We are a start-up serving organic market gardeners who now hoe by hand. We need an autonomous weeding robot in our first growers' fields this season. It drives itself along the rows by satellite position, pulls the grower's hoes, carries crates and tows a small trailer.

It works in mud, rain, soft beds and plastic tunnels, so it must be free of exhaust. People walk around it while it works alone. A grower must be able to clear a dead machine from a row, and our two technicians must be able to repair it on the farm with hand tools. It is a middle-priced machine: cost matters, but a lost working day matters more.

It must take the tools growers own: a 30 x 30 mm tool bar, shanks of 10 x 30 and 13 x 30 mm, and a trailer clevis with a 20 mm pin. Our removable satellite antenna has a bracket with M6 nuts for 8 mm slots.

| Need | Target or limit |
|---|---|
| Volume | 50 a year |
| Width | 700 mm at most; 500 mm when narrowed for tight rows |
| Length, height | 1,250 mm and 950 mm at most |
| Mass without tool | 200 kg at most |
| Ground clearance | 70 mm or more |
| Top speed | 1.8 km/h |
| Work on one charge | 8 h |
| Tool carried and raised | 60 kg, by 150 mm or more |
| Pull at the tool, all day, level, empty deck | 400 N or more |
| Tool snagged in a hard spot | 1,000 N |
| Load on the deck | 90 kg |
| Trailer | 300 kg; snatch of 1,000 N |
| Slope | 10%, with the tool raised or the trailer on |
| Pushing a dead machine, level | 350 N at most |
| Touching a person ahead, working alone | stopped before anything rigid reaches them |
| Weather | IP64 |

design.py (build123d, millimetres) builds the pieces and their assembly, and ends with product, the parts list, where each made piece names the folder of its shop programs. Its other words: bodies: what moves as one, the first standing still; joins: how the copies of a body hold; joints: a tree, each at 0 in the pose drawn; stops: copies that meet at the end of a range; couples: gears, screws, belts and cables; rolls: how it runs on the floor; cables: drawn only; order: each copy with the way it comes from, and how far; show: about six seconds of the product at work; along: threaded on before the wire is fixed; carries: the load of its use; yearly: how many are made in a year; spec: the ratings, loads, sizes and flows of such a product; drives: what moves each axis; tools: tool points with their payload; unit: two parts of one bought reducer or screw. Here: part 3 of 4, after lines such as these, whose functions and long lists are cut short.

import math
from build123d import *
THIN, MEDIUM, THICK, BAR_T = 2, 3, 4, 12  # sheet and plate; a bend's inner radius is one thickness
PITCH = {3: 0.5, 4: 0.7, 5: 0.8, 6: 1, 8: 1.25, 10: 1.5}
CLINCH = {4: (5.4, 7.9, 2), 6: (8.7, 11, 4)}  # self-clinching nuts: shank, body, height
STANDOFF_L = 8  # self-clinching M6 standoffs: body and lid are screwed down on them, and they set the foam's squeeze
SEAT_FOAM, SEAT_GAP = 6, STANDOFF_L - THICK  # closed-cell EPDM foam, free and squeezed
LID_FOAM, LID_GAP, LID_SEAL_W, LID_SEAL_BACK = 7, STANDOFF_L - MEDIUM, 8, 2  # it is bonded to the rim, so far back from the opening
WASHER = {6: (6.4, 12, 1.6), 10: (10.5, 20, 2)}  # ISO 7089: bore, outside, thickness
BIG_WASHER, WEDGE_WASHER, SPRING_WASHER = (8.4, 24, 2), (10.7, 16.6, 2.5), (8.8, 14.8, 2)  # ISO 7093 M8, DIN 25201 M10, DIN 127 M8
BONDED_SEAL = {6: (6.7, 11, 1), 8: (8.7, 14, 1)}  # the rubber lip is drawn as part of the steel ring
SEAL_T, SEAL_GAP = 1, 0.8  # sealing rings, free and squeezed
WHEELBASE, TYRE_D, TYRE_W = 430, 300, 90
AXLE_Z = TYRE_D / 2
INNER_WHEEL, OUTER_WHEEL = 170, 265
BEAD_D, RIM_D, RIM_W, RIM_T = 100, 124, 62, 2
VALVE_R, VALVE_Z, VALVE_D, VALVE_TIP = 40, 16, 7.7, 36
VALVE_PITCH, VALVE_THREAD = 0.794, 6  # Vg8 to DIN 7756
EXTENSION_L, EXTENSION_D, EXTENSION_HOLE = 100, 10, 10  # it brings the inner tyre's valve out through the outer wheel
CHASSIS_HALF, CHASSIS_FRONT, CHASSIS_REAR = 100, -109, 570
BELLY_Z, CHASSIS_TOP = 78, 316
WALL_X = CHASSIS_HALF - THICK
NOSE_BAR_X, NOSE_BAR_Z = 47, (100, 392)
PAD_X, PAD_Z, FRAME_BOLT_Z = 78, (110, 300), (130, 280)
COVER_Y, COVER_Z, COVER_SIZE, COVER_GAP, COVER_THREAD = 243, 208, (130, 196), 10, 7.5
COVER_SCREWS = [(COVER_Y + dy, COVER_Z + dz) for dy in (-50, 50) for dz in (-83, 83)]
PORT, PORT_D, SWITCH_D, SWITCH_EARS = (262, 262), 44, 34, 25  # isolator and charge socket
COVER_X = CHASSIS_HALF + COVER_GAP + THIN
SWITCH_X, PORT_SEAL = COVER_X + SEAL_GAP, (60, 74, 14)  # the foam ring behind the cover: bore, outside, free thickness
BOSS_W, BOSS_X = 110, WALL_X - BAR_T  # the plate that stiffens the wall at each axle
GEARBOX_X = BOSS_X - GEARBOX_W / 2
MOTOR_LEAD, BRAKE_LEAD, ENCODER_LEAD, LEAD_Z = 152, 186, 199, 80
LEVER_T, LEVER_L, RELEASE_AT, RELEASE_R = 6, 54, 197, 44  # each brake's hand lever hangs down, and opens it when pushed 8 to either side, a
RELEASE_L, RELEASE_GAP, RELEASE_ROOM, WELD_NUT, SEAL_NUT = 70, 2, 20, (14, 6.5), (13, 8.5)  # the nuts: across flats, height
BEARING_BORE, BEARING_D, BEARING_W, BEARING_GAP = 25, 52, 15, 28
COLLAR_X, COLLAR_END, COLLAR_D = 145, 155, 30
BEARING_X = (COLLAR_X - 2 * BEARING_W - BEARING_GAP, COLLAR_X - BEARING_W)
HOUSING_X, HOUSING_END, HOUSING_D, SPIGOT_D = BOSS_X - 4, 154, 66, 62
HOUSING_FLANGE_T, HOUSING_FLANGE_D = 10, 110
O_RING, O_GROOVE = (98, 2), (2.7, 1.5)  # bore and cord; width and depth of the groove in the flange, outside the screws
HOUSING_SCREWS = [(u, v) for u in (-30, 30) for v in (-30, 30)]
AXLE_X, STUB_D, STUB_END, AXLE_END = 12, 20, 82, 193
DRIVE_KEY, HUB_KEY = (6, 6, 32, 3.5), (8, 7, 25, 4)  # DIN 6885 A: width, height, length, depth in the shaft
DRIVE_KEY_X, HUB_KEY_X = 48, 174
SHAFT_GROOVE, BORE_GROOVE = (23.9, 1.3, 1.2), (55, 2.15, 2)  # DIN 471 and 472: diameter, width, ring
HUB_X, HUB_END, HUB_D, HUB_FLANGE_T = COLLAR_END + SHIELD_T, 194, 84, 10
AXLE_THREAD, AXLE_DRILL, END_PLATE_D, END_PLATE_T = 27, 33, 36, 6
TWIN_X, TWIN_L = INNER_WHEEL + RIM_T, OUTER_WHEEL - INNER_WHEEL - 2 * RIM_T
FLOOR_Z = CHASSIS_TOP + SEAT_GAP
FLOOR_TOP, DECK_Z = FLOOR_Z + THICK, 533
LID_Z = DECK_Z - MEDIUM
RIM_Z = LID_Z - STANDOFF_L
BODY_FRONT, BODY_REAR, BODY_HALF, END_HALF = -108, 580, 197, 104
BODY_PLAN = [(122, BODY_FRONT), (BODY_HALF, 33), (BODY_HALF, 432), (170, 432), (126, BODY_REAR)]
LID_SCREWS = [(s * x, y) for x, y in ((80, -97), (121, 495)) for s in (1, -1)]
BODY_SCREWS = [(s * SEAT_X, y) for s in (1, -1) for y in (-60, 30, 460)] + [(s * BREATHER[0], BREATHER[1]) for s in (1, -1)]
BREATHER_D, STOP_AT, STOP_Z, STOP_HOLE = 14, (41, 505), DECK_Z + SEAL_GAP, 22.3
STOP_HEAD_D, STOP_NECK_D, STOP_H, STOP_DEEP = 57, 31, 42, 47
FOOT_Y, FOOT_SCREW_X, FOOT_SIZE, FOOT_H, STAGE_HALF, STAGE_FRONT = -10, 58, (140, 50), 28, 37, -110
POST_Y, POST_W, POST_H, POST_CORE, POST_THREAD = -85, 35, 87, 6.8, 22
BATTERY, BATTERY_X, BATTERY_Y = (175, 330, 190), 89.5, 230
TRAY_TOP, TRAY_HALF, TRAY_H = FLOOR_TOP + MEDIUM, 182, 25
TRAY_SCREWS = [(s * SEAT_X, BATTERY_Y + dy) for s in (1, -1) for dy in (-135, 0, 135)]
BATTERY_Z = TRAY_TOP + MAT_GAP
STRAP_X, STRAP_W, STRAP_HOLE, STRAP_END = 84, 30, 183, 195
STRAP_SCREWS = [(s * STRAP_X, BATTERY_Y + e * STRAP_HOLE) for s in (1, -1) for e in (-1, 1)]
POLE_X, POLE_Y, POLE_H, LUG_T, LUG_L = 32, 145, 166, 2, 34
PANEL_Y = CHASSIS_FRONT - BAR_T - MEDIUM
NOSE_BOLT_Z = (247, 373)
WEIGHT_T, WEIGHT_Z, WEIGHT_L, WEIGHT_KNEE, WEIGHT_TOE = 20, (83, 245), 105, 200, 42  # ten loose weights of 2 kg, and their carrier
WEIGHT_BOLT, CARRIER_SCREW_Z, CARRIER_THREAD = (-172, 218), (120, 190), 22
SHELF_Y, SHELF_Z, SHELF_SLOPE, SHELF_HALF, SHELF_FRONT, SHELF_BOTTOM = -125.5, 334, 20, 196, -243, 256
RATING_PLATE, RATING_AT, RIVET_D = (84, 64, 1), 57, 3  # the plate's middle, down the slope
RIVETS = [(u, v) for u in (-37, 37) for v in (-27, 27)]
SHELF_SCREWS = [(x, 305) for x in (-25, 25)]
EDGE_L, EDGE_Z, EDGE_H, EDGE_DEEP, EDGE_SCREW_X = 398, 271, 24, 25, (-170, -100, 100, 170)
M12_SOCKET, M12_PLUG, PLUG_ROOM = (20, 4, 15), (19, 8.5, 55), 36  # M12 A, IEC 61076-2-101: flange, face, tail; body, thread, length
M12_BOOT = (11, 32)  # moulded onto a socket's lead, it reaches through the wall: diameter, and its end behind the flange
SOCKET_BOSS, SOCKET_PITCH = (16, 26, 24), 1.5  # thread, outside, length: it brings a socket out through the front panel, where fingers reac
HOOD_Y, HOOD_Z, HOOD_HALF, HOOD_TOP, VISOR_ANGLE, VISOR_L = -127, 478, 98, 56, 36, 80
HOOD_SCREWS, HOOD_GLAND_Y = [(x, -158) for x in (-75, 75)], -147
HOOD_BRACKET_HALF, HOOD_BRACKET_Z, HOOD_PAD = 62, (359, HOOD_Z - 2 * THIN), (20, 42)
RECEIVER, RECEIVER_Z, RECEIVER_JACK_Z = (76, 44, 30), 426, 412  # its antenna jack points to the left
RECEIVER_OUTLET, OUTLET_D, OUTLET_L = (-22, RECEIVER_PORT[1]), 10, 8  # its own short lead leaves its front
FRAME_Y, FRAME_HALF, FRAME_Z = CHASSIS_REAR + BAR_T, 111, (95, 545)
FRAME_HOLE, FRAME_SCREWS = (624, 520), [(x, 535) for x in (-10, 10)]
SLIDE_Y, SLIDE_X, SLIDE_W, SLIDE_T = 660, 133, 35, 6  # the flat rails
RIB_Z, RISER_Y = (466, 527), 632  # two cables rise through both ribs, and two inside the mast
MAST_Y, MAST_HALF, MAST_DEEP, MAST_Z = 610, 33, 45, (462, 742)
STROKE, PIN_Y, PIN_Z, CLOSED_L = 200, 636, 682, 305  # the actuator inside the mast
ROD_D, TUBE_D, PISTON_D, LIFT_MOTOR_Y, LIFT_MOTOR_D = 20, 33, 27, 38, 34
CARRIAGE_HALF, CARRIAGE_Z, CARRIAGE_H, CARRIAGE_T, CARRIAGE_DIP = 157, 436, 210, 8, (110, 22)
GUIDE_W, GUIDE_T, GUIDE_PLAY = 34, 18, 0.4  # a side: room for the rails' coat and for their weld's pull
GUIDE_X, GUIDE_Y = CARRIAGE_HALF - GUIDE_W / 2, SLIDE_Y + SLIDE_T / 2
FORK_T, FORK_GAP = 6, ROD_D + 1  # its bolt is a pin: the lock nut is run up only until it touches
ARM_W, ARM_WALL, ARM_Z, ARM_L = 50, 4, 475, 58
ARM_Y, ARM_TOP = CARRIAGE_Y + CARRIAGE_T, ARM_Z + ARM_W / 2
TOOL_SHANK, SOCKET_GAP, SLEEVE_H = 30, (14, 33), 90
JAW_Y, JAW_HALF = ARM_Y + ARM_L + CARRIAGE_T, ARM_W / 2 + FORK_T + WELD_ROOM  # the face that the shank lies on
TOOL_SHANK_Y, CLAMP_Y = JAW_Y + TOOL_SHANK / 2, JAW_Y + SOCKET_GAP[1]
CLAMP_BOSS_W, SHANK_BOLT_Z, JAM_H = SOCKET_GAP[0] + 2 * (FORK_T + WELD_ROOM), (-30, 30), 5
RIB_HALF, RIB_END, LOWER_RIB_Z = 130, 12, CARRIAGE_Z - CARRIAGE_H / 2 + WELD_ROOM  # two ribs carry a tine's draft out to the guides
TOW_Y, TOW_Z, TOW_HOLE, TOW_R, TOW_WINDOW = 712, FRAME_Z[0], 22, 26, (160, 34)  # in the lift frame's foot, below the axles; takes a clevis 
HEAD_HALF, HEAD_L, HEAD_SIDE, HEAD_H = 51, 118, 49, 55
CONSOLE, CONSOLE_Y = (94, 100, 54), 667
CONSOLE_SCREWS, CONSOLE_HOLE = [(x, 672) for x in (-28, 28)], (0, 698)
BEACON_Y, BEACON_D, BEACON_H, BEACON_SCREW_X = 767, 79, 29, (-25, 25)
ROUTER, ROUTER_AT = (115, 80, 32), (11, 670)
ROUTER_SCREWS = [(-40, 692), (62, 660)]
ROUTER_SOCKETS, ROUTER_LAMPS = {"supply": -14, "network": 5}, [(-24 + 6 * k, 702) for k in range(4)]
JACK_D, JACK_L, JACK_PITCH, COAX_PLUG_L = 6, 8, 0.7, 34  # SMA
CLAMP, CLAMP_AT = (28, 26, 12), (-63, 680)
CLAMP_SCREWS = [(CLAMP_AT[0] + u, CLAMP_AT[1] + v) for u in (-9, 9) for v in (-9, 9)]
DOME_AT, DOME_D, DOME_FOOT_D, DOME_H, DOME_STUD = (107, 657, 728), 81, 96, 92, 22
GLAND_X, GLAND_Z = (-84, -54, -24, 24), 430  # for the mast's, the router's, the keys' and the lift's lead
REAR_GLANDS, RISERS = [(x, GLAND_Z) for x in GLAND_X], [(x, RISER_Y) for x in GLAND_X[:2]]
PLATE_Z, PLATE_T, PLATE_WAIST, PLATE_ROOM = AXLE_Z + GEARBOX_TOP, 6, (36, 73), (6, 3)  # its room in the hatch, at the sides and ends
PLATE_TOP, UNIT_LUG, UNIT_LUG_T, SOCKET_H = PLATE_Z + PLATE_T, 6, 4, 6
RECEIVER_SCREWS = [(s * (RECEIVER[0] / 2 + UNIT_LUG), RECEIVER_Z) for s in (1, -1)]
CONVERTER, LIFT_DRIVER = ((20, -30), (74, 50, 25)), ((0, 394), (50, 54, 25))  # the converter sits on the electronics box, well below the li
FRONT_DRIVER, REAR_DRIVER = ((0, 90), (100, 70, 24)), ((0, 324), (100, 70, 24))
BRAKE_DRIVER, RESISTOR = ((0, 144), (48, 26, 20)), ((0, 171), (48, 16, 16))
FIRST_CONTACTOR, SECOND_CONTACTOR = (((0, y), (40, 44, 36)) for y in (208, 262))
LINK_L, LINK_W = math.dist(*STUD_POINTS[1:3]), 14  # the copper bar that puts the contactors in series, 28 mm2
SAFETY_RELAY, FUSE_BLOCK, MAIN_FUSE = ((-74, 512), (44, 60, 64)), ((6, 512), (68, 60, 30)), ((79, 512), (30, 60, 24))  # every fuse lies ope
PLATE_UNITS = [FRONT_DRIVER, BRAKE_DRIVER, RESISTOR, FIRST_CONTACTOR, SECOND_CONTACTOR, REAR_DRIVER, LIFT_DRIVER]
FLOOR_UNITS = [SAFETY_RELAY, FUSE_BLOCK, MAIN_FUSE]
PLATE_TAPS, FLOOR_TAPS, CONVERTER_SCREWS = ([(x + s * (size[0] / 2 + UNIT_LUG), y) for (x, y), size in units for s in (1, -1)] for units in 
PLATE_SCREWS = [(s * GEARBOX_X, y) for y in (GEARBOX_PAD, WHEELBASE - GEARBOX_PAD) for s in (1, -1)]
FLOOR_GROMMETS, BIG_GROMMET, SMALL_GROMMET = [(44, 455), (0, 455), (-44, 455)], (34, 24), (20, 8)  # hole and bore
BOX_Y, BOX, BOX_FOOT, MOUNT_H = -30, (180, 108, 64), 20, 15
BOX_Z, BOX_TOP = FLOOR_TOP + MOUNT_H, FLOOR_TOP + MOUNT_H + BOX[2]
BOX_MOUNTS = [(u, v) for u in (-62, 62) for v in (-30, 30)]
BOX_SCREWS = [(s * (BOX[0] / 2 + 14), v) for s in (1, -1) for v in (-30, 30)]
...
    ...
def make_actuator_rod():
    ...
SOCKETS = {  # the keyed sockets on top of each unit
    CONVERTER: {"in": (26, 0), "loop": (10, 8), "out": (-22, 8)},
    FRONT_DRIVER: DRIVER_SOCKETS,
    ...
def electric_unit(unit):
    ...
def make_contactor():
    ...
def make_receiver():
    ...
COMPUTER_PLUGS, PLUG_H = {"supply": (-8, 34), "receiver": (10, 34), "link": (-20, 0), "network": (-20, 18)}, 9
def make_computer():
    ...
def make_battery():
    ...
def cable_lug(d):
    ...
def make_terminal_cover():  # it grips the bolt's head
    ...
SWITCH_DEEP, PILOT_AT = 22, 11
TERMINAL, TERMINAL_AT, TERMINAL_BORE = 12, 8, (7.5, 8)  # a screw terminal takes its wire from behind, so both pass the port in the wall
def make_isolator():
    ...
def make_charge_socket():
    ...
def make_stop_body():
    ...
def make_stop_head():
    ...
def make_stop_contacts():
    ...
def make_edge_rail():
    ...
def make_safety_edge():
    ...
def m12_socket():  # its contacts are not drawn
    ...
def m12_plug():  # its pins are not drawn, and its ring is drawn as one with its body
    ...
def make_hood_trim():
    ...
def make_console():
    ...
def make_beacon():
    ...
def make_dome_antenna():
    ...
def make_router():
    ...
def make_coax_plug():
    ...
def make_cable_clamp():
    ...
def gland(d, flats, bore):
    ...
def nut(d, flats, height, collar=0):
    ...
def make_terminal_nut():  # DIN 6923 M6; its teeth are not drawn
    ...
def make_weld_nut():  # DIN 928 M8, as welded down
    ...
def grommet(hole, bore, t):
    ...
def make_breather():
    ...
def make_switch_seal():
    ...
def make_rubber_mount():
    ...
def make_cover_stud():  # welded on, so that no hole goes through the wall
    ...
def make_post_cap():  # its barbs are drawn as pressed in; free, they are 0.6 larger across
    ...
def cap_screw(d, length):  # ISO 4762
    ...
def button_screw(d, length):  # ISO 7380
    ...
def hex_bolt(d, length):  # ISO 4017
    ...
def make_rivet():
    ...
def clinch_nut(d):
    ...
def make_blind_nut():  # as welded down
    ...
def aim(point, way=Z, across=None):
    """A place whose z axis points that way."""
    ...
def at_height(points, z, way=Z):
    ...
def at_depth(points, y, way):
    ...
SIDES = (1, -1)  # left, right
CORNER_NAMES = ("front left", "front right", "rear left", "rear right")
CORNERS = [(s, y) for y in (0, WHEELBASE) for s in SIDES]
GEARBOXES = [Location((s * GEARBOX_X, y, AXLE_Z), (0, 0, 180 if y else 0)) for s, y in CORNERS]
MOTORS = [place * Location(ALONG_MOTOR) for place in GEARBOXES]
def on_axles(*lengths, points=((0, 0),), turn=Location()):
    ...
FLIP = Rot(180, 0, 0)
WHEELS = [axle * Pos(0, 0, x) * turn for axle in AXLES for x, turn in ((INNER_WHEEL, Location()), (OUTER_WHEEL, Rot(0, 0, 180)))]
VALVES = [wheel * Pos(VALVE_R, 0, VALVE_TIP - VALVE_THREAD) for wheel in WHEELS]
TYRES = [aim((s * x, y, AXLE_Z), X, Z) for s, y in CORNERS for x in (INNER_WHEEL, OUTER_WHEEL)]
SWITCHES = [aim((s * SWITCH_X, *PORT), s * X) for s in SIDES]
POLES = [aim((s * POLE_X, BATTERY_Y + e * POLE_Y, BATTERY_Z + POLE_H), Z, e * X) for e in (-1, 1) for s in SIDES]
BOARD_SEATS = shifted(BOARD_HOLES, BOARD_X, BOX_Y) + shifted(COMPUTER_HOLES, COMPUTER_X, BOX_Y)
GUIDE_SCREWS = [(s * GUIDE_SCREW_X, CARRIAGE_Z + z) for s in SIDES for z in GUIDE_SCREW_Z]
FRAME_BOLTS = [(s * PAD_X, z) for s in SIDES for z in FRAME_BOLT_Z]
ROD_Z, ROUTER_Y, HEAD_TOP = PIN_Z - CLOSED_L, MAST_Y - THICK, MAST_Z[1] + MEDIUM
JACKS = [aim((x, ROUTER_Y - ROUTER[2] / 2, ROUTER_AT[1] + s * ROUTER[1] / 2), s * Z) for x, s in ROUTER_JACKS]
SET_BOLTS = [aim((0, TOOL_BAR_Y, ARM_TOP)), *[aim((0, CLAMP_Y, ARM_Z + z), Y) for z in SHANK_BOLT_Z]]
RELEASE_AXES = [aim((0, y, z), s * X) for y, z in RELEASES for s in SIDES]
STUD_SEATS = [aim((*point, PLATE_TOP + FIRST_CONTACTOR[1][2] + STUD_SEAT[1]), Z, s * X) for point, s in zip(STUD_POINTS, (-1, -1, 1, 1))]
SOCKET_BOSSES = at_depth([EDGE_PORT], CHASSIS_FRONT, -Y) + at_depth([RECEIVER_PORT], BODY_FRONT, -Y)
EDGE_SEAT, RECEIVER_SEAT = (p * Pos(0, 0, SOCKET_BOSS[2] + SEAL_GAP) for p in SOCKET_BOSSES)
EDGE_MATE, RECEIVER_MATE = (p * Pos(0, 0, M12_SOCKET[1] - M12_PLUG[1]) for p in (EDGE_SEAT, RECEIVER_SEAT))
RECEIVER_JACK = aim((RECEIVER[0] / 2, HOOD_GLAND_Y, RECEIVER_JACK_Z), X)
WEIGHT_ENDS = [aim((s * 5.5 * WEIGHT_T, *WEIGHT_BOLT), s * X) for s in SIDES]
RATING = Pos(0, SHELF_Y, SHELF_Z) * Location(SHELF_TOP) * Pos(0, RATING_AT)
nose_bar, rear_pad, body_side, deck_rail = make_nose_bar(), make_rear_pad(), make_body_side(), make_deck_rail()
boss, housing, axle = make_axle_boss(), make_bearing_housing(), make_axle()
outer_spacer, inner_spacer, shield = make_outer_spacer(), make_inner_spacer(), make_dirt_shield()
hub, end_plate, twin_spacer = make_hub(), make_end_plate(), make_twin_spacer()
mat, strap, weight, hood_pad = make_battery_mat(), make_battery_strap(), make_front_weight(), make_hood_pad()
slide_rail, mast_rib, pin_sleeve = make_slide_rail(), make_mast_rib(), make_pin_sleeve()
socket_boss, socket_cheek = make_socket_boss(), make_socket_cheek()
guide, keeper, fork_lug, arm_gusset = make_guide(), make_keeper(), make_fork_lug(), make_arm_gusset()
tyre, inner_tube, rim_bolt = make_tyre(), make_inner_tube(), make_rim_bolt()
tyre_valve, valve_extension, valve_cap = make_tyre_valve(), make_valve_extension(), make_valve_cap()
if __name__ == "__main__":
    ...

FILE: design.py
    valve_rim, plain_rim = rim_half(valve=True), rim_half(valve=False)
    gearbox, worm_wheel, rotor = make_gearbox(), make_worm_wheel(), make_motor_rotor()
    stator, brake, encoder = make_motor_stator(), make_motor_brake(), make_motor_encoder()
    inner_ring, outer_ring = make_bearing_inner_ring(), ring(34.2, BEARING_D, BEARING_W)
    shaft_clip, bore_clip = circlip(SHAFT_GROOVE, 1, 3, 4.2), circlip(BORE_GROOVE, -1, 4.7, 7.6)
    drive_key, hub_key, shaft_seal, o_ring = parallel_key(*DRIVE_KEY), parallel_key(*HUB_KEY), make_shaft_seal(), make_housing_o_ring()
    # electrics and their fittings
    battery, lug_8, lug_6, wheel_driver, coax_plug = make_battery(), cable_lug(8), cable_lug(6), electric_unit(FRONT_DRIVER), make_coax_plug()
    cover_stud, rubber_mount, board_standoff = make_cover_stud(), make_rubber_mount(), ring(3, 4.2, BOARD_RISE)
    floor_grommet, small_grommet, breather = grommet(*BIG_GROMMET, THICK), grommet(*SMALL_GROMMET, MEDIUM), make_breather()
    small_gland, small_gland_nut, panel_socket, cable_plug = gland(12, 17, 5), nut(12, 17, 4), m12_socket(), m12_plug()
    rear_gland, rear_gland_nut, rear_seal = gland(16, 19, 6), nut(16, 22, 5), ring(16, 20, SEAL_T)
    switch_seal, port_seal, terminal_cover, contactor = make_switch_seal(), ring(*PORT_SEAL), make_terminal_cover(), make_contactor()
    # fasteners
    bonded_6, bonded_8, blind_nut = ring(*BONDED_SEAL[6]), ring(*BONDED_SEAL[8]), make_blind_nut()
    clinch_4, clinch_6, standoff_6, rivet = clinch_nut(4), clinch_nut(6), ring(6, CLINCH[6][0], STANDOFF_L), make_rivet()
    lock_6, lock_10, jam_10 = nut(6, 10, 5.2, 1.8), nut(10, 16, 8.4, 3), nut(10, 16, JAM_H)
    terminal_nut, weld_nut, seal_nut, release_screw = make_terminal_nut(), make_weld_nut(), nut(8, *SEAL_NUT), hex_bolt(8, RELEASE_L)
    washer_6, washer_10, big_8, spring_8, wedge_10 = (ring(*sizes) for sizes in (WASHER[6], WASHER[10], BIG_WASHER, SPRING_WASHER, WEDGE_WASHER))
    cap_4x8, cap_4x10, cap_4x12, cap_4x30 = (cap_screw(4, length) for length in (8, 10, 12, 30))
    cap_3x16, cap_5x16, cap_6x12, cap_6x16, cap_8x20, cap_8x40 = cap_screw(3, 16), cap_screw(5, 16), cap_screw(6, 12), cap_screw(6, 16), cap_screw(8, 20), cap_screw(8, 40)
    button_3x6, button_4x6, button_5x8, button_8x20 = button_screw(3, 6), button_screw(4, 6), button_screw(5, 8), button_screw(8, 20)
    button_6x12, button_6x16, button_6x45 = (button_screw(6, length) for length in (12, 16, 45))
    hex_8x16, hex_8x110, hex_10x16, hex_10x30 = hex_bolt(8, 16), hex_bolt(8, 110), hex_bolt(10, 16), hex_bolt(10, 30)
    # seals are drawn free, and stand into the faces that squeeze them
    under = Pos(0, 0, -(SEAL_T + SEAL_GAP) / 2)
    assembly = Compound(children=[
        Location((0, 0, BELLY_Z)) * make_belly(),  # Belly-1
        Location((WALL_X, 0, 0)) * make_chassis_side_left(),  # Chassis side left-1
        Location((-WALL_X, 0, 0)) * make_chassis_side_right(),  # Chassis side right-1
        Location((0, WHEELBASE / 2, (BELLY_Z + THICK + PLATE_Z) / 2)) * make_bulkhead(),  # Bulkhead-1
        *[Location((s * NOSE_BAR_X, CHASSIS_FRONT, NOSE_BAR_Z[0])) * nose_bar for s in SIDES],  # Nose bar
        *[Location((s * PAD_X, FRAME_Y, PAD_Z[0])) * rear_pad for s in SIDES],  # Rear pad
        *[p * boss for p in on_axles(BOSS_X)],  # Axle boss
        *[p * standoff_6 for p in at_height(BODY_SCREWS + TRAY_SCREWS, CHASSIS_TOP - THICK)],  # Seat standoff
        *[p * socket_boss for p in SOCKET_BOSSES],  # Socket boss
        EDGE_SEAT * panel_socket,  # Edge socket-1
        EDGE_SEAT * under * rear_seal,  # Edge socket seal-1
        EDGE_MATE * cable_plug,  # Edge plug-1
        *[p * gearbox for p in GEARBOXES],  # Gearbox
        *[p * worm_wheel for p in on_axles(GEARBOX_X)],  # Worm wheel
        *[p * rotor for p in MOTORS],  # Motor rotor
        *[p * stator for p in MOTORS],  # Motor stator
        *[p * brake for p in MOTORS],  # Motor brake
        *[p * encoder for p in MOTORS],  # Motor encoder
        # a release screw is drawn backed off; run in until its head meets its nut, it holds its brake open
        *[p * Pos(0, 0, WALL_X) * FLIP * weld_nut for p in RELEASE_AXES],  # Release weld nut
        *[p * Pos(0, 0, GEARBOX_X + LEVER_T / 2 + RELEASE_GAP + RELEASE_L) * release_screw for p in RELEASE_AXES],  # Release screw
        *[p * Pos(0, 0, CHASSIS_HALF) * seal_nut for p in RELEASE_AXES],  # Release nut
        *[p * housing for p in on_axles(HOUSING_X)],  # Bearing housing
        *[p * o_ring for p in on_axles(CHASSIS_HALF + O_GROOVE[1] / 2)],  # Housing O-ring
        *[p * bonded_8 for p in on_axles(CHASSIS_HALF + HOUSING_FLANGE_T, points=HOUSING_SCREWS)],  # Housing washer
        *[p * cap_8x40 for p in on_axles(CHASSIS_HALF + HOUSING_FLANGE_T + BONDED_SEAL[8][2], points=HOUSING_SCREWS)],  # Housing screw
        *[p * inner_ring for p in on_axles(*BEARING_X)],  # Bearing inner ring
        *[p * outer_ring for p in on_axles(*BEARING_X)],  # Bearing outer ring
        *[p * outer_spacer for p in on_axles(BEARING_X[0] + BEARING_W)],  # Outer spacer
        *[p * inner_spacer for p in on_axles(BEARING_X[0] + BEARING_W)],  # Inner spacer
        *[p * bore_clip for p in on_axles(BEARING_X[0] - BORE_GROOVE[2])],  # Bore circlip
        *[p * shaft_clip for p in on_axles(BEARING_X[0] - SHAFT_GROOVE[2])],  # Shaft circlip
        *[p * shaft_seal for p in on_axles(HOUSING_END - 1, turn=FLIP)],  # Shaft seal
        *[p * axle for p in on_axles(AXLE_X)],  # Axle
        *[p * drive_key for p in on_axles(DRIVE_KEY_X, points=[(STUB_D / 2 - DRIVE_KEY[3], 0)], turn=Rot(0, 90, 0))],  # Drive key
        *[p * hub_key for p in on_axles(HUB_KEY_X, points=[(BEARING_BORE / 2 - HUB_KEY[3], 0)], turn=Rot(0, 90, 0))],  # Hub key
        *[p * shield for p in on_axles(COLLAR_END)],  # Dirt shield
        *[p * hub for p in on_axles(HUB_X)],  # Hub
        *[p * end_plate for p in on_axles(HUB_END)],  # End plate
        *[p * wedge_10 for p in on_axles(HUB_END + END_PLATE_T)],  # Hub lock washer
        *[p * hex_10x30 for p in on_axles(HUB_END + END_PLATE_T + WEDGE_WASHER[2])],  # Hub bolt
        *[p * twin_spacer for p in on_axles(TWIN_X)],  # Twin spacer
        *[p * hex_8x110 for p in on_axles(OUTER_WHEEL + RIM_T, points=WHEEL_BOLTS)],  # Wheel bolt
        *[p * tyre for p in TYRES],  # Tyre
        *[p * inner_tube for p in WHEELS],  # Inner tube
        *[p * tyre_valve for p in WHEELS],  # Tyre valve
        *[p * valve_extension for p in VALVES[::2]],  # Valve extension
        *[p * Pos(0, 0, 0 if k % 2 else EXTENSION_L - VALVE_THREAD) * valve_cap for k, p in enumerate(VALVES)],  # Valve cap
        *[p * valve_rim for p in WHEELS],  # Valve rim
        *[p * FLIP * plain_rim for p in WHEELS],  # Plain rim
        *[p * Pos(u, v) * rim_bolt for p in WHEELS for u, v in RIM_BOLTS],  # Rim bolt
        Location((0, 0, PLATE_Z)) * make_driver_plate(),  # Driver plate-1
        *[p * cap_6x16 for p in at_height(PLATE_SCREWS, PLATE_TOP)],  # Plate screw
        Location((*FRONT_DRIVER[0], PLATE_TOP)) * wheel_driver,  # Wheel driver-1
        Location((*REAR_DRIVER[0], PLATE_TOP), (0, 0, 180)) * wheel_driver,  # Wheel driver-2
        Location((*LIFT_DRIVER[0], PLATE_TOP)) * electric_unit(LIFT_DRIVER),  # Lift driver-1
        Location((*BRAKE_DRIVER[0], PLATE_TOP)) * electric_unit(BRAKE_DRIVER),  # Brake driver-1
        Location((*RESISTOR[0], PLATE_TOP)) * electric_unit(RESISTOR),  # Precharge resistor-1
        *[Location((*unit[0], PLATE_TOP)) * contactor for unit in (FIRST_CONTACTOR, SECOND_CONTACTOR)],  # Contactor
        *[p * lug_6 for p in STUD_SEATS[::3]],  # Contactor terminal lug
        STUD_SEATS[1] * Pos(0, -LINK_L / 2) * make_link_bar(),  # Link bar-1
        *[p * Pos(0, 0, LUG_T) * terminal_nut for p in STUD_SEATS],  # Terminal nut
        *[p * cap_4x10 for p in at_height(PLATE_TAPS, PLATE_TOP + UNIT_LUG_T)],  # Driver screw
        *[aim((s * CHASSIS_HALF, y, z), s * X) * cover_stud for s in SIDES for y, z in COVER_SCREWS],  # Cover stud
        Location((COVER_X - THIN, COVER_Y, COVER_Z)) * make_side_cover_left(),  # Side cover left-1
        Location((THIN - COVER_X, COVER_Y, COVER_Z)) * make_side_cover_right(),  # Side cover right-1
        *[aim((s * COVER_X, y, z), s * X) * button_5x8 for s in SIDES for y, z in COVER_SCREWS],  # Cover screw
        *[aim((s * (COVER_X - THIN / 4 - PORT_SEAL[2]), *PORT), s * X) * port_seal for s in SIDES],  # Port seal
        *[p * under * switch_seal for p in SWITCHES],  # Switch seal
        SWITCHES[0] * make_isolator(),  # Isolator-1
        SWITCHES[1] * make_charge_socket(),  # Charge socket-1
        *[p * Pos(e * SWITCH_EARS, 0, -SEAL_GAP - THIN) * FLIP * clinch_4 for p in SWITCHES for e in SIDES],  # Switch nut
        *[p * Pos(e * SWITCH_EARS, 0, UNIT_LUG_T) * cap_4x10 for p in SWITCHES for e in SIDES],  # Switch screw
        Location((0, 0, CHASSIS_TOP - (SEAT_FOAM - SEAT_GAP) / 2)) * make_chassis_gasket(),  # Chassis gasket-1
        Location((0, 0, FLOOR_Z)) * make_body_floor(),  # Body floor-1
        *[Location((0, 0, FLOOR_TOP + WALL_H / 2), (0, turn, 0)) * body_side for turn in (0, 180)],  # Body side
        Location((0, BODY_FRONT + THIN, FLOOR_TOP)) * make_body_front(),  # Body front-1
        Location((0, BODY_REAR, FLOOR_TOP)) * make_body_rear(),  # Body rear-1
        Location((0, 0, RIM_Z)) * make_body_rim(),  # Body rim-1
        *[p * standoff_6 for p in at_height(LID_SCREWS, RIM_Z)],  # Rim standoff
        *[p * clinch_6 for p in at_height(STRAP_SCREWS, FLOOR_Z, -Z)],  # Floor nut
        *[p * floor_grommet for p in at_height(FLOOR_GROMMETS, FLOOR_TOP)],  # Floor grommet
        RECEIVER_SEAT * panel_socket,  # Receiver socket-1
        RECEIVER_SEAT * under * rear_seal,  # Receiver socket seal-1
        RECEIVER_MATE * cable_plug,  # Receiver plug-1
        *[p * rear_gland for p in at_depth(REAR_GLANDS, BODY_REAR + SEAL_GAP, Y)],  # Rear gland
        *[p * under * rear_seal for p in at_depth(REAR_GLANDS, BODY_REAR + SEAL_GAP, Y)],  # Rear gland seal
        *[p * rear_gland_nut for p in at_depth(REAR_GLANDS, BODY_REAR - THIN, -Y)],  # Rear gland nut
        *[p * button_6x12 for p in at_height(BODY_SCREWS, FLOOR_TOP)],  # Body screw
        *[p * breather for p in at_height(BODY_SCREWS[-2:], RIM_Z + MEDIUM)],  # Breather
        Location((*SAFETY_RELAY[0], FLOOR_TOP)) * electric_unit(SAFETY_RELAY),  # Safety relay-1
        Location((*FUSE_BLOCK[0], FLOOR_TOP)) * electric_unit(FUSE_BLOCK),  # Fuse block-1
        Location((*MAIN_FUSE[0], FLOOR_TOP)) * electric_unit(MAIN_FUSE),  # Main fuse-1
        *[p * cap_4x8 for p in at_height(FLOOR_TAPS, FLOOR_TOP + UNIT_LUG_T)],  # Switchgear screw
        *[p * rubber_mount for p in at_height(shifted(BOX_MOUNTS, 0, BOX_Y), FLOOR_TOP)],  # Rubber mount
        Location((0, BOX_Y, BOX_Z)) * make_box_base(),  # Box base-1
        *[p * button_4x6 for p in at_height(shifted(BOX_MOUNTS, 0, BOX_Y), BOX_Z + THIN)],  # Mount screw
        *[p * clinch_4 for p in at_height(shifted(BOX_SCREWS, 0, BOX_Y), BOX_Z, -Z)],  # Box nut
        *[p * board_standoff for p in at_height(BOARD_SEATS, BOX_Z)],  # Board standoff
        Location((BOARD_X, BOX_Y, BOARD_Z)) * make_controller_board(),  # Controller board-1
        Location((COMPUTER_X, BOX_Y, BOARD_Z)) * make_computer(),  # Computer-1
        *[p * button_3x6 for p in at_height(BOARD_SEATS, BOARD_Z + BOARD[2])],  # Board screw
        Location((0, BOX_Y, BOX_Z + THIN)) * make_box_cover(),  # Box cover-1
        *[p * cap_4x8 for p in at_height(shifted(BOX_SCREWS, 0, BOX_Y), BOX_Z + 2 * THIN)],  # Box screw
        *[p * clinch_4 for p in at_height(CONVERTER_SCREWS, BOX_TOP - THIN, -Z)],  # Converter nut
        Location((*CONVERTER[0], BOX_TOP)) * electric_unit(CONVERTER),  # Converter-1
        *[p * cap_4x10 for p in at_height(CONVERTER_SCREWS, BOX_TOP + UNIT_LUG_T)],  # Converter screw
        Location((0, BATTERY_Y, FLOOR_TOP)) * make_battery_tray(),  # Battery tray-1
        *[p * button_6x16 for p in at_height(TRAY_SCREWS, TRAY_TOP)],  # Tray screw
        *[aim((s * BATTERY_X, BATTERY_Y, TRAY_TOP), Z, s * X) * mat for s in SIDES],  # Battery mat
        *[aim((s * BATTERY_X, BATTERY_Y, BATTERY_Z), Z, s * X) * battery for s in SIDES],  # Battery
        *[Location((s * STRAP_X, BATTERY_Y, TRAY_TOP)) * strap for s in SIDES],  # Battery strap
        *[p * cap_6x16 for p in at_height(STRAP_SCREWS, TRAY_TOP + MEDIUM)],  # Strap screw
        *[p * lug_8 for p in POLES],  # Battery terminal lug
        *[p * Pos(0, 0, LUG_T) * spring_8 for p in POLES],  # Terminal washer
        *[p * Pos(0, 0, LUG_T + SPRING_WASHER[2]) * hex_8x16 for p in POLES],  # Terminal bolt
        *[p * terminal_cover for p in POLES],  # Terminal cover
        Location((0, 0, LID_Z - LID_GAP)) * make_lid_seal(),  # Lid seal-1
        Location((0, 0, LID_Z)) * make_lid(),  # Lid-1
        *[Location((s * (BODY_HALF + 2 * MEDIUM + THIN / 2), (BODY_PLAN[1][1] + BODY_PLAN[2][1] + 3) / 2, DECK_Z)) * deck_rail for s in SIDES],  # Deck rail
        *[p * button_6x12 for p in at_height(LID_SCREWS, DECK_Z + BONDED_SEAL[6][2])],  # Lid screw
        *[p * bonded_6 for p in at_height(LID_SCREWS, DECK_Z)],  # Lid washer
        Location((0, FOOT_Y, DECK_Z)) * make_post_foot(),  # Post foot-1
        Location((0, FOOT_Y - FOOT_SIZE[1] / 2 - 2 * THICK, DECK_Z + FOOT_H - THICK)) * make_foot_gusset(),  # Foot gusset-1
        *[aim((s * FOOT_SCREW_X, FOOT_Y, LID_Z), -Z) * blind_nut for s in SIDES],  # Foot nut
        *[aim((s * FOOT_SCREW_X, FOOT_Y, DECK_Z + THICK)) * washer_6 for s in SIDES],  # Foot washer
        *[aim((s * FOOT_SCREW_X, FOOT_Y, DECK_Z + THICK + WASHER[6][2])) * button_6x16 for s in SIDES],  # Foot screw
        Location((0, POST_Y, DECK_Z + FOOT_H)) * make_antenna_post(),  # Antenna post-1
        aim((0, POST_Y, DECK_Z + FOOT_H - THICK), -Z) * cap_8x20,  # Post screw-1
        Location((0, POST_Y, DECK_Z + FOOT_H + POST_H)) * make_post_cap(),  # Post cap-1
        Location((*STOP_AT, STOP_Z)) * under * ring(22, STOP_NECK_D, SEAL_T),  # Stop button seal-1
        Location((*STOP_AT, STOP_Z)) * make_stop_body(),  # Stop button body-1
        Location((*STOP_AT, STOP_Z)) * make_stop_head(),  # Stop button head-1
        aim((*STOP_AT, LID_Z), -Z) * ring(22, 29, 6),  # Stop button nut-1
        Location((*STOP_AT, STOP_Z)) * make_stop_contacts(),  # Stop button contacts-1
        Location((0, PANEL_Y + MEDIUM, 0)) * make_front_panel(),  # Front panel-1
        Location((0, PANEL_Y, 0)) * make_weight_carrier(),  # Weight carrier-1
        *[aim((0, PANEL_Y + MEDIUM, z), Y) * cap_8x20 for z in CARRIER_SCREW_Z],  # Carrier screw
        *[Location((s * k * WEIGHT_T, PANEL_Y, 0)) * weight for k in (1, 2, 3, 4, 5) for s in SIDES],  # Front weight
        *[p * washer_10 for p in WEIGHT_ENDS],  # Weight washer
        WEIGHT_ENDS[0] * Pos(0, 0, WASHER[10][2]) * cap_screw(10, 240),  # Weight bolt-1
        WEIGHT_ENDS[1] * Pos(0, 0, WASHER[10][2]) * lock_10,  # Weight nut-1
        Location((0, PANEL_Y, 0)) * make_shelf_bracket(),  # Shelf bracket-1
        Location((0, SHELF_Y, SHELF_Z)) * make_bumper_shelf(),  # Bumper shelf-1
        RATING * make_rating_plate(),  # Rating plate-1
        *[RATING * Pos(u, v, RATING_PLATE[2]) * rivet for u, v in RIVETS],  # Plate rivet
        *[p * clinch_6 for p in at_depth(SHELF_SCREWS, PANEL_Y - MEDIUM, -Y)],  # Shelf nut
        *[p * cap_6x12 for p in at_depth(SHELF_SCREWS, PANEL_Y + MEDIUM, Y)],  # Shelf screw
        *[aim((s * NOSE_BAR_X, PANEL_Y - MEDIUM, NOSE_BOLT_Z[0]), -Y) * hex_8x16 for s in SIDES],  # Nose bolt
        aim((0, SHELF_FRONT, EDGE_Z), -Y) * make_edge_rail(),  # Edge rail-1
        aim((0, SHELF_FRONT, EDGE_Z), -Y) * make_safety_edge(),  # Safety edge-1
        *[aim((x, SHELF_FRONT + MEDIUM, EDGE_Z), Y) * cap_4x8 for x in EDGE_SCREW_X],  # Edge screw
        Location((0, PANEL_Y, 0)) * make_hood_bracket(),  # Hood bracket-1
        *[p * hood_pad for p in at_height(HOOD_SCREWS, HOOD_BRACKET_Z[1])],  # Hood pad
        *[aim((s * NOSE_BAR_X, PANEL_Y - THICK, NOSE_BOLT_Z[1]), -Y) * big_8 for s in SIDES],  # Panel washer
        *[aim((s * NOSE_BAR_X, PANEL_Y - THICK - BIG_WASHER[2], NOSE_BOLT_Z[1]), -Y) * button_8x20 for s in SIDES],  # Panel screw
        aim((0, PANEL_Y - THICK, RECEIVER_Z), -Y) * make_receiver(),  # RTK receiver-1
        *[p * cap_4x8 for p in at_depth(RECEIVER_SCREWS, PANEL_Y - THICK - UNIT_LUG_T, -Y)],  # Receiver screw
        RECEIVER_JACK * coax_plug,  # Antenna plug-1
        *[p * clinch_6 for p in at_height(HOOD_SCREWS, HOOD_BRACKET_Z[1] - THICK, -Z)],  # Hood nut
        Location((0, HOOD_Y, HOOD_Z)) * make_hood(),  # Hood-1
        Location((0, HOOD_Y, HOOD_Z)) * make_hood_trim(),  # Hood trim-1
        *[p * washer_6 for p in at_height(HOOD_SCREWS, HOOD_Z)],  # Hood washer
        *[p * button_6x16 for p in at_height(HOOD_SCREWS, HOOD_Z + WASHER[6][2])],  # Hood screw
        Location((0, HOOD_GLAND_Y, HOOD_Z)) * small_gland,  # Hood gland-1
        aim((0, HOOD_GLAND_Y, HOOD_Z - THIN), -Z) * small_gland_nut,  # Hood gland nut-1
        Location((0, FRAME_Y, FRAME_Z[0])) * make_lift_frame(),  # Lift frame-1
        Location((0, FRAME_Y + THICK, TOW_Z)) * make_tow_eye(),  # Tow eye-1
        *[Location((s * (SLIDE_X - SLIDE_W / 2), GUIDE_Y, FRAME_Z[0])) * slide_rail for s in SIDES],  # Slide rail
        *[Location((0, MAST_Y, z)) * mast_rib for z in RIB_Z],  # Mast rib
        *[p * small_grommet for z in RIB_Z for p in at_height(RISERS, z + MEDIUM)],  # Rib grommet
        Location((0, MAST_Y, MAST_Z[0])) * make_mast(),  # Mast-1
        Location((0, MAST_Y, MAST_Z[1])) * make_mast_head(),  # Mast head-1
        Location((0, MAST_Y, 0)) * make_router_bracket(),  # Router bracket-1
        *[p * button_4x6 for p in at_depth(FRAME_SCREWS, FRAME_Y, -Y)],  # Frame screw
        *[p * washer_10 for p in at_depth(FRAME_BOLTS, FRAME_Y + THICK, Y)],  # Frame washer
        *[p * hex_10x16 for p in at_depth(FRAME_BOLTS, FRAME_Y + THICK + WASHER[10][2], Y)],  # Frame bolt
        Location((0, CONSOLE_Y, HEAD_TOP)) * make_console(),  # Remote receiver-1

        *[p * cap_5x16 for p in at_height(CONSOLE_SCREWS, MAST_Z[1], -Z)],  # Remote screw
        Location((0, BEACON_Y, MAST_Z[1] + HEAD_H)) * make_beacon(),  # Beacon-1
        *[aim((x, BEACON_Y, MAST_Z[1] + HEAD_H - MEDIUM), -Z) * cap_4x12 for x in BEACON_SCREW_X],  # Beacon screw
        Location(DOME_AT) * make_dome_antenna(),  # Dome antenna-1
        aim(Vector(DOME_AT) - Z * THICK, -Z) * nut(DOME_STUD, 30, 7),  # Dome nut-1
        aim((ROUTER_AT[0], ROUTER_Y, ROUTER_AT[1]), -Y) * make_router(),  # Router-1
        *[p * cap_4x30 for p in at_depth(ROUTER_SCREWS, ROUTER_Y - ROUTER[2] + 6, -Y)],  # Router screw
        *[p * coax_plug for p in JACKS[:2]],  # Upper coax plug
        *[p * coax_plug for p in JACKS[2:]],  # Lower coax plug
        aim((CLAMP_AT[0], ROUTER_Y, CLAMP_AT[1]), -Y) * make_cable_clamp(),  # Cable clamp-1
        *[p * cap_3x16 for p in at_depth(CLAMP_SCREWS, ROUTER_Y - CLAMP[2], -Y)],  # Clamp screw
        Location((0, PIN_Y, PIN_Z)) * make_actuator_housing(),  # Actuator housing-1
        Location((0, PIN_Y + LIFT_MOTOR_Y, PIN_Z - 44)) * make_actuator_motor(),  # Actuator motor-1
        Location((0, PIN_Y, ROD_Z)) * make_actuator_rod(),  # Actuator rod-1
        *[aim((s * ROD_D / 2, PIN_Y, PIN_Z), s * X) * pin_sleeve for s in SIDES],  # Pin sleeve
        aim((MAST_HALF, PIN_Y, PIN_Z), X) * hex_bolt(10, 80),  # Mast bolt-1
        aim((-MAST_HALF, PIN_Y, PIN_Z), -X) * lock_10,  # Mast nut-1
        Location((0, ARM_Y, CARRIAGE_Z)) * make_carriage_plate(),  # Carriage plate-1
        *[Location((s * (FORK_GAP + FORK_T) / 2, PIN_Y, ROD_Z)) * fork_lug for s in SIDES],  # Fork lug
        aim((FORK_GAP / 2 + FORK_T, PIN_Y, ROD_Z), X) * hex_bolt(10, 50),  # Rod bolt-1
        aim((-FORK_GAP / 2 - FORK_T, PIN_Y, ROD_Z), -X) * lock_10,  # Rod nut-1
        Location((0, ARM_Y, ARM_Z)) * make_tool_arm(),  # Tool arm-1
        Location((0, ARM_Y, ARM_TOP)) * make_carriage_rib(),  # Carriage rib-1
        *[Location((s * (ARM_W + FORK_T) / 2, ARM_Y, ARM_Z)) * arm_gusset for s in SIDES],  # Arm gusset
        Location((0, ARM_Y, LOWER_RIB_Z)) * make_lower_rib(),  # Lower rib-1
        Location((0, JAW_Y, ARM_Z)) * make_shank_jaw(),  # Shank jaw-1
        *[Location((s * (SOCKET_GAP[0] + FORK_T) / 2, JAW_Y, ARM_Z)) * socket_cheek for s in SIDES],  # Socket cheek
        Location((0, CLAMP_Y, ARM_Z)) * make_clamp_boss(),  # Clamp boss-1
        *[p * Pos(0, 0, BAR_T) * jam_10 for p in SET_BOLTS],  # Jam nut
        # the set bolts are drawn backed off; the first closes on the bar after 1.8, the others on a shank after 3
        SET_BOLTS[0] * Pos(0, 0, BAR_T + JAM_H + 4) * hex_10x30,  # Bar set bolt-1
        *[p * Pos(0, 0, 30) * hex_10x30 for p in SET_BOLTS[1:]],  # Shank set bolt
        *[Location((s * GUIDE_X, GUIDE_Y, CARRIAGE_Z), (0, 90 - 90 * s, 0)) * guide for s in SIDES],  # Guide
        *[Location((s * GUIDE_X, GUIDE_Y - GUIDE_T / 2, CARRIAGE_Z), (0, 90 - 90 * s, 0)) * keeper for s in SIDES],  # Keeper
        *[p * button_6x45 for p in at_depth(GUIDE_SCREWS, GUIDE_Y - GUIDE_T / 2 - THICK, -Y)],  # Guide screw
        *[p * washer_6 for p in at_depth(GUIDE_SCREWS, ARM_Y, Y)],  # Guide washer
        *[p * lock_6 for p in at_depth(GUIDE_SCREWS, ARM_Y + WASHER[6][2], Y)],  # Guide nut
    ])


# ---------------------------------------------------------------- cables
# They are drawn from socket to socket, without their plugs and ties
def cable(d, *corners, finish="black rubber", radius=None):
    """A cable along straight runs; each corner is rounded to the radius, to its own fourth number, or as far as the runs allow."""
    points = [Vector(tuple(c)[:3]) for c in corners]
    runs = [b - a for a, b in zip(points, points[1:])]
    ways = [run.normalized() for run in runs]
    slopes = [0, *[math.tan(math.radians(a.get_angle(b)) / 2) for a, b in zip(ways, ways[1:])], 0]
    through = [(points[0], ways[0])]
    for k, (before, after) in enumerate(zip(ways, ways[1:]), 1):
        r = min(radius or 4 * d, *tuple(corners[k])[3:], *[runs[i].length / (slopes[i] + slopes[i + 1]) for i in (k - 1, k)])
        middle = points[k] + (after - before).normalized() * r * (math.hypot(1, slopes[k]) - 1)
        through += [(points[k] - before * r * slopes[k], before), (middle, (before + after).normalized()), (points[k] + after * r * slopes[k], after)]
    through.append((points[-1], ways[-1]))
    kept = [t for t, following in zip(through, through[1:]) if (following[0] - t[0]).length > 1.5]
    return {"d": d, "finish": finish, "through": [["frame", *[[round(c, 3) for c in v] for v in t]] for t in [through[0], *kept[1:], through[-1]]]}


def socket(unit, name):
    (x, y), (u, v) = unit[0], SOCKETS[unit][name]
    return Vector(x + u, y + v, (PLATE_TOP if unit in PLATE_UNITS else FLOOR_TOP if unit in FLOOR_UNITS else BOX_TOP) + unit[1][2] + SOCKET_H)


def terminal(side, pole):
    """The upper (1) or lower (-1) terminal of the isolator (1) or the charge socket (-1)."""
    return Vector(side * (TERMINAL_X + TERMINAL_BORE[1]), PORT[0], PORT[1] + pole * TERMINAL_AT)


def board_plug(name):
    return Vector(BOARD_X, BOX_Y, BOARD_Z + BOARD[2]) + Vector(*BOARD_PLUGS[name])


def computer_plug(name):
    return Vector(COMPUTER_X, BOX_Y, BOARD_Z + PLUG_H) + Vector(*COMPUTER_PLUGS[name])


def router_plug(name):
    return Vector(ROUTER_SOCKETS[name], JACK_Y, ROUTER_AT[1] - ROUTER[1] / 2 - SOCKET_H)


def outlet(corner, length):
    s, y = CORNERS[corner]
    return Vector(s * GEARBOX_X, y - length if y else length, AXLE_Z + LEAD_Z)


def level(z, *points):
    """Corners at one height."""
    return [Vector(*tuple(p)[:2], z) for p in points]


def leave(a, z, *more):
    """Straight up or down from a, and along that height through the corners."""
    return [a, *level(z, a, *more)]


def arch(a, z, *more):
    """The same, and straight up or down to the last."""
    return [*leave(a, z, *more), more[-1]]


def floor_way(k, u, v):
    return shifted(FLOOR_GROMMETS, u, v)[k]


def drop(way, high, low):
    return [*level(high, way), *level(low, way)]


def riser(below, way, z, end):
    """From its corners in the chassis up through a floor grommet, along that height, and down to its socket in the body."""
    return [*below, *drop(way, Vector(below[-1]).Z, z), *level(z, end), end]


PLUS, SIGNAL = "#b01818 rubber", "grey rubber"
LINK_ENDS, BATTERY_ENDS = ([(p * Pos(0, LUG_L, 4)).position for p in poles] for poles in (POLES[:2], POLES[2:]))
FEED_END, LOAD_END = ((p * Pos(0, LUG_L, 4)).position for p in STUD_SEATS[::3])
TERMINAL_X = SWITCH_X - SWITCH_DEEP - TERMINAL
PILOT_END = Vector(-TERMINAL_X, PORT[0] + PILOT_AT, PORT[1])
SIDE_LANE, REAR_LANE = TRAY_HALF + 4, BATTERY_Y + BATTERY[1] / 2 + 7.5
MAST_X, NETWORK_X, KEYS_X, LIFT_X = GLAND_X
MAST_LANE = MAST_Y + 11  # in the mast's corners, beside the actuator
COAX = [(p * Pos(0, 0, COAX_PLUG_L)).position for p in JACKS]
DOME_LEADS = [Vector(DOME_AT) + Vector(u, v, -16) for u, v in ((4, 4), (-4, -4), (4, -4), (-4, 4), (0, 0))]
JUNCTION = {name: Vector(CONSOLE_HOLE[0] + 16 * k - 24, CONSOLE_HOLE[1], HEAD_TOP) for k, name in enumerate(("mast", "router", "keys", "beacon"))}
CLAMP_WAY, JACK_Y = (CLAMP_AT[0], ROUTER_Y - CLAMP[2] / 2), ROUTER_Y - ROUTER[2] / 2
LIFT_LEAD = Vector(0, PIN_Y + LIFT_MOTOR_Y, PIN_Z - 2)
ANTENNA_LEAD = (RECEIVER_JACK * Pos(0, 0, COAX_PLUG_L)).position
EDGE_LEAD, RECEIVER_LEAD = ((p * Pos(0, 0, M12_PLUG[2])).position for p in (EDGE_MATE, RECEIVER_MATE))
EDGE_TAIL, RECEIVER_TAIL = ((p * Pos(0, 0, -M12_BOOT[1])).position for p in (EDGE_SEAT, RECEIVER_SEAT))
RECEIVER_END = Vector(RECEIVER_OUTLET[0], PANEL_Y - THICK - RECEIVER[2] - OUTLET_L, RECEIVER_OUTLET[1])


def wheel_leads(k):
    """From a gear motor's three outlets to its channel of the wheel driver, and of the brake driver."""
    (s, y), driver = CORNERS[k], (FRONT_DRIVER, REAR_DRIVER)[k // 2]
    channel, brake_way = "a" if (s > 0) == (y == 0) else "b", (282, (s * 28, 226)) if y else (274,)
    return [
        cable(7, *arch(outlet(k, MOTOR_LEAD), 292, socket(driver, f"motor {channel}"))),
        cable(5, *arch(outlet(k, ENCODER_LEAD), 310, socket(driver, f"encoder {channel}")), finish=SIGNAL),
        cable(4, *arch(outlet(k, BRAKE_LEAD), *brake_way, socket(BRAKE_DRIVER, CORNER_NAMES[k]))),
    ]


POWER_CABLES = [
    # batteries > main fuse > isolator > first contactor, link bar, second contactor > fuse block
    cable(7, LINK_ENDS[0], LINK_ENDS[0] - Y * 30, LINK_ENDS[1] - Y * 30, LINK_ENDS[1]),
    cable(7, BATTERY_ENDS[0], BATTERY_ENDS[0] + Y * 36, *level(448, BATTERY_ENDS[0] + Y * 36, socket(MAIN_FUSE, "in")), socket(MAIN_FUSE, "in"), finish=PLUS),
    cable(7, BATTERY_ENDS[1], BATTERY_ENDS[1] + Y * 36, *level(459, BATTERY_ENDS[1] + Y * 36, socket(FUSE_BLOCK, "minus")), socket(FUSE_BLOCK, "minus")),
    # the wires of isolator and charge socket lie in loops, so that a side cover can be drawn off until its terminals are outside
    cable(7, *riser([terminal(1, 1), terminal(1, 1) - X * 32, (56, 190, 270), (88, 190, 300), (84, 380, 292)], floor_way(0, 8, 0), 386, socket(MAIN_FUSE, "out")), finish=PLUS),
    cable(7, terminal(1, -1), terminal(1, -1) - X * 32, (57, 200, 254), (62, 118, 282), FEED_END - Y * 40, FEED_END, finish=PLUS),
    cable(7, *riser([LOAD_END, LOAD_END + Y * 16, (7, 365, 298)], floor_way(0, -1, 6), 402, socket(FUSE_BLOCK, "traction")), finish=PLUS),
    cable(4, *arch(socket(RESISTOR, "lead"), 294, (-26, 205), socket(SECOND_CONTACTOR, "tap")), finish=PLUS),
    # fuse block > drivers > motors
    cable(8, *riser(leave(socket(FRONT_DRIVER, "supply"), 301, (-3, 250)), floor_way(1, 3, -1), 411, socket(FUSE_BLOCK, "front"))),
    cable(8, *riser(leave(socket(REAR_DRIVER, "supply"), 292), floor_way(1, 2, 7), 392, socket(FUSE_BLOCK, "rear"))),
    cable(6, *riser(leave(socket(LIFT_DRIVER, "supply"), 284), floor_way(1, -6, -4), 420, socket(FUSE_BLOCK, "lift"))),
    cable(6, *leave(socket(LIFT_DRIVER, "motor"), 290), *drop(floor_way(0, 4, -7), 290, GLAND_Z), *level(GLAND_Z, (LIFT_X - 4, 520), (LIFT_X, 556)),
          *drop((LIFT_X, MAST_LANE), GLAND_Z, 712), *level(712, LIFT_LEAD), LIFT_LEAD, radius=18),
    *[lead for k in range(4) for lead in wheel_leads(k)],
    # logic supply, from the first contactor's live pole
    cable(5, *riser(leave(socket(FIRST_CONTACTOR, "tap"), 310, (14, 270)), floor_way(0, -8, 2), 388, socket(FUSE_BLOCK, "logic")), finish=PLUS),
    cable(5, *leave(socket(CONVERTER, "in"), 452, (SIDE_LANE, 56), (SIDE_LANE, REAR_LANE), (130, REAR_LANE)), *level(376, (60, 477), socket(FUSE_BLOCK, "converter")), socket(FUSE_BLOCK, "converter")),
    cable(5, *leave(socket(CONVERTER, "out"), 450), *drop((-2, 45), 450, 383), *level(383, board_plug("supply")), board_plug("supply")),
    cable(4, *leave(socket(CONVERTER, "loop"), 447), *drop((54, 42), 447, 385), *level(385, computer_plug("supply")), computer_plug("supply")),
    # charge socket
    cable(5, *riser([terminal(-1, 1), terminal(-1, 1) + X * 42, (-62, 200, 272), (-63, 200, 304), (-67, 381, 307)], floor_way(1, -6, 5), 420, socket(MAIN_FUSE, "charge")), finish=PLUS),
    cable(5, *riser([terminal(-1, -1), terminal(-1, -1) + X * 24, (-63, 180, 254), (-72, 180, 294), (-70, 380, 296)], floor_way(2, -1, -1), 402, socket(FUSE_BLOCK, "charge minus"))),
]
SIGNAL_CABLES = [cable(d, *corners, finish=SIGNAL) for d, *corners in (
    # CAN, and the computer's links
    (4, *leave(socket(LIFT_DRIVER, "can in"), 280), *drop(floor_way(1, 8, 3), 280, 392), *level(391, (120, REAR_LANE), (SIDE_LANE, REAR_LANE), (SIDE_LANE, 58), board_plug("can") + Y * 52, board_plug("can")), board_plug("can")),
    (4, *arch(socket(LIFT_DRIVER, "can out"), 278, socket(REAR_DRIVER, "can out"))),
    (4, *arch(socket(REAR_DRIVER, "can in"), 287, (28, 325), (28, 92), socket(FRONT_DRIVER, "can out"))),
    (4, *arch(board_plug("link"), 377, computer_plug("link"))),
    (5, RECEIVER_END, RECEIVER_END - Y * 44, RECEIVER_LEAD - Y * 27, RECEIVER_LEAD),
    (5, RECEIVER_TAIL, RECEIVER_TAIL + Y * 33, (-30, 20, 424), *drop((computer_plug("receiver").X, 50), 424, 387), *level(387, computer_plug("receiver")), computer_plug("receiver")),
    # the safety relay's leads
    (4, *leave(board_plug("safety"), 382, board_plug("safety") + Y * 42, (-SIDE_LANE, 56), (-SIDE_LANE, REAR_LANE), (-135, REAR_LANE)), *level(413, (-113, 470), socket(SAFETY_RELAY, "status")), socket(SAFETY_RELAY, "status")),
    (4, *arch(socket(FUSE_BLOCK, "relay"), 408, socket(SAFETY_RELAY, "supply"))),
    (4, *riser(leave(socket(FIRST_CONTACTOR, "coil"), 302, (-24, 350)), floor_way(2, 7, -2), 422, socket(SAFETY_RELAY, "first"))),
    (4, *riser(leave(socket(SECOND_CONTACTOR, "coil"), 294, (-22, 347)), floor_way(2, -5, 2), 412, socket(SAFETY_RELAY, "second"))),
    (4, *riser(leave(socket(LIFT_DRIVER, "stop"), 280), floor_way(2, 0, 8), 411, socket(SAFETY_RELAY, "drives"))),
    (4, *riser(leave(socket(BRAKE_DRIVER, "in"), 289, (-30, 202), (-29, 380)), floor_way(2, 3, -6), 407, socket(SAFETY_RELAY, "brakes"))),
    (5, *riser([EDGE_TAIL, EDGE_TAIL + Y * 43, *level(300, (-88, 0), (-88, 390))], floor_way(2, -5, -7), 414, socket(SAFETY_RELAY, "edge"))),
    # the edge's own lead lies in a loop under the shelf, so that it can also be plugged with the nose held off
    (5, *level(EDGE_Z, (0, SHELF_FRONT), (0, -226), (130, -226), (130, -190), (60, -203)), EDGE_LEAD - Y * 20, EDGE_LEAD),
    (4, *riser([PILOT_END, PILOT_END + X * 24, (-54, 215, 262), (-80, 215, 286), (-80, 390, 286)], floor_way(2, -9, -3), 409, socket(SAFETY_RELAY, "pilot"))),
    # the stop button's lead lies in a loop, so that the lid can be lifted off and set aside
    (4, *arch(socket(SAFETY_RELAY, "stop"), 436, (-103, 560), (92, 560), (92, 476), (-20, 476), (-20, STOP_AT[1]), Vector(STOP_AT[0] - 5, STOP_AT[1], STOP_Z - STOP_DEEP))),
)]
MAST_CABLES = [
    cable(6, *leave(board_plug("mast"), 393, board_plug("mast") + Y * 48, (-SIDE_LANE, 54), (-SIDE_LANE, REAR_LANE), (-125, REAR_LANE)), *level(GLAND_Z, (MAST_X, 474), RISERS[0]),
          (*RISERS[0], 548), (-52, 607, 580), *drop(CLAMP_WAY, 640, 722), *level(722, (CLAMP_WAY[0], CONSOLE_HOLE[1]), JUNCTION["mast"]), JUNCTION["mast"], radius=19),
    cable(6, *leave(computer_plug("network"), 394, (31, 51)), *level(406, (-SIDE_LANE, 54), (-SIDE_LANE, REAR_LANE), (-129, REAR_LANE)), (-73, 469, 450),
          *level(GLAND_Z, (NETWORK_X, 529), RISERS[1]), (*RISERS[1], 551), (-37, 600, 567), *level(584, router_plug("network")), router_plug("network"), finish="#27457a rubber", radius=19),
    cable(6, *leave(socket(SAFETY_RELAY, "keys"), 416), (KEYS_X, 551, GLAND_Z), *drop((KEYS_X, MAST_LANE), GLAND_Z, 724), *level(724, JUNCTION["keys"]), JUNCTION["keys"], radius=18),
    cable(4, *arch(JUNCTION["beacon"], 722, Vector(0, BEACON_Y, MAST_Z[1] + HEAD_H))),
    cable(5, *leave(JUNCTION["router"], 705, (-43, 679)), (-46, 639, 622), (-43, 600, 586), *level(592, router_plug("supply")), router_plug("supply")),
    *[cable(4.5, start, *corners, *level(685, end), end, radius=90) for start, end, corners in zip(COAX, DOME_LEADS, (
        [(-30, JACK_Y, 780), (-78, 612, 780), (-93, 620, 640), (-56, 584, 568), (60, 586, 560), (116, 630, 600)],
        [(48, JACK_Y, 778), (-28, 604, 780), (-84, 606, 715), (-84, 600, 630), (-24, 582, 576), (50, 579, 578), (98, 599, 615)],
        [(-30, JACK_Y, 560), (50, 594, 553), (112, 602, 553), (116, 617, 630)],
        [(60, JACK_Y, 570), (92, 597, 570), (102, 626, 630)],
    ))],
    # the dome's fifth lead is spare, and is tied up beside the others
    cable(3, *leave(DOME_LEADS[4], 685), (111, 632, 630), (88, 626, 562), (114, 629, 562), (119, 627, 635), (146, 630, 710), radius=60),
    # the satellite antenna is off its post, and its lead hangs down behind the bumper; its plugs are crimped on after it has passed the gland
    cable(3, ANTENNA_LEAD, *drop(ANTENNA_LEAD + X * 14, RECEIVER_JACK_Z, 456), (0, HOOD_GLAND_Y, 456, 12), (0, HOOD_GLAND_Y, 513, 14), (-60, -162, 507), (-112, -166, 478), (-130, -160, 380), (-132, -150, 285), finish="#9a9488 rubber", radius=80),
]
CABLES = POWER_CABLES + SIGNAL_CABLES + MAST_CABLES


# ---------------------------------------------------------------- product
def copies(name, first, last=None):
    return [f"{name}-{k}" for k in range(first, (last or first) + 1)]


def each(name, count, corner):
    """The copies that belong to one corner, when each corner has so many."""
    return copies(name, corner * count + 1, (corner + 1) * count)


def made(material, finish, *names):
    return {name: {"folder": name.lower().replace(" ", "_"), "material": material, "finish": finish} for name in names}


def standard(size, *names, finish="zinc steel"):
    return {name: {"bought": size, "finish": finish} for name in names}


def bought(sold_as, material, finish, grams, *threads, **more):
    return {"bought": sold_as, "material": material, "finish": finish, "grams": grams, **({"threads": list(threads)} if threads else {}), **more}


def thread(d, start, way, length, male=False, pitch=None):
    return {"male": male, "d": d, "pitch": pitch or PITCH[d], "from": list(start), "to": list(Vector(start) + way * length)}


CREAM, GREEN, RED, STEEL = "#f1ece0 paint", "#1e9632 paint", "#c41e28 paint", "mild steel S235"
WHEEL = "pneumatic twinning wheel 3.50-4 (300 x 90), chevron lug tyre with tube on a two-part steel rim, 150 kg"
VALVE_NUT = thread(VALVE_D, (0, 0, 0), Z, VALVE_THREAD, pitch=VALVE_PITCH)
SOCKET_THREADS = thread(SOCKET_BOSS[0], (0, 0, 0), -Z, M12_SOCKET[2], True, SOCKET_PITCH), thread(12, (0, 0, M12_SOCKET[1]), -Z, 9, pitch=1)
GEAR_MOTOR = "DC gear motor 24 V 110 W 3200 rpm, back-drivable four-start worm and spur gearbox 100:1 with 20 mm hollow shaft, spring brake with hand release lever and its switch, Hall encoder and winding thermistor"
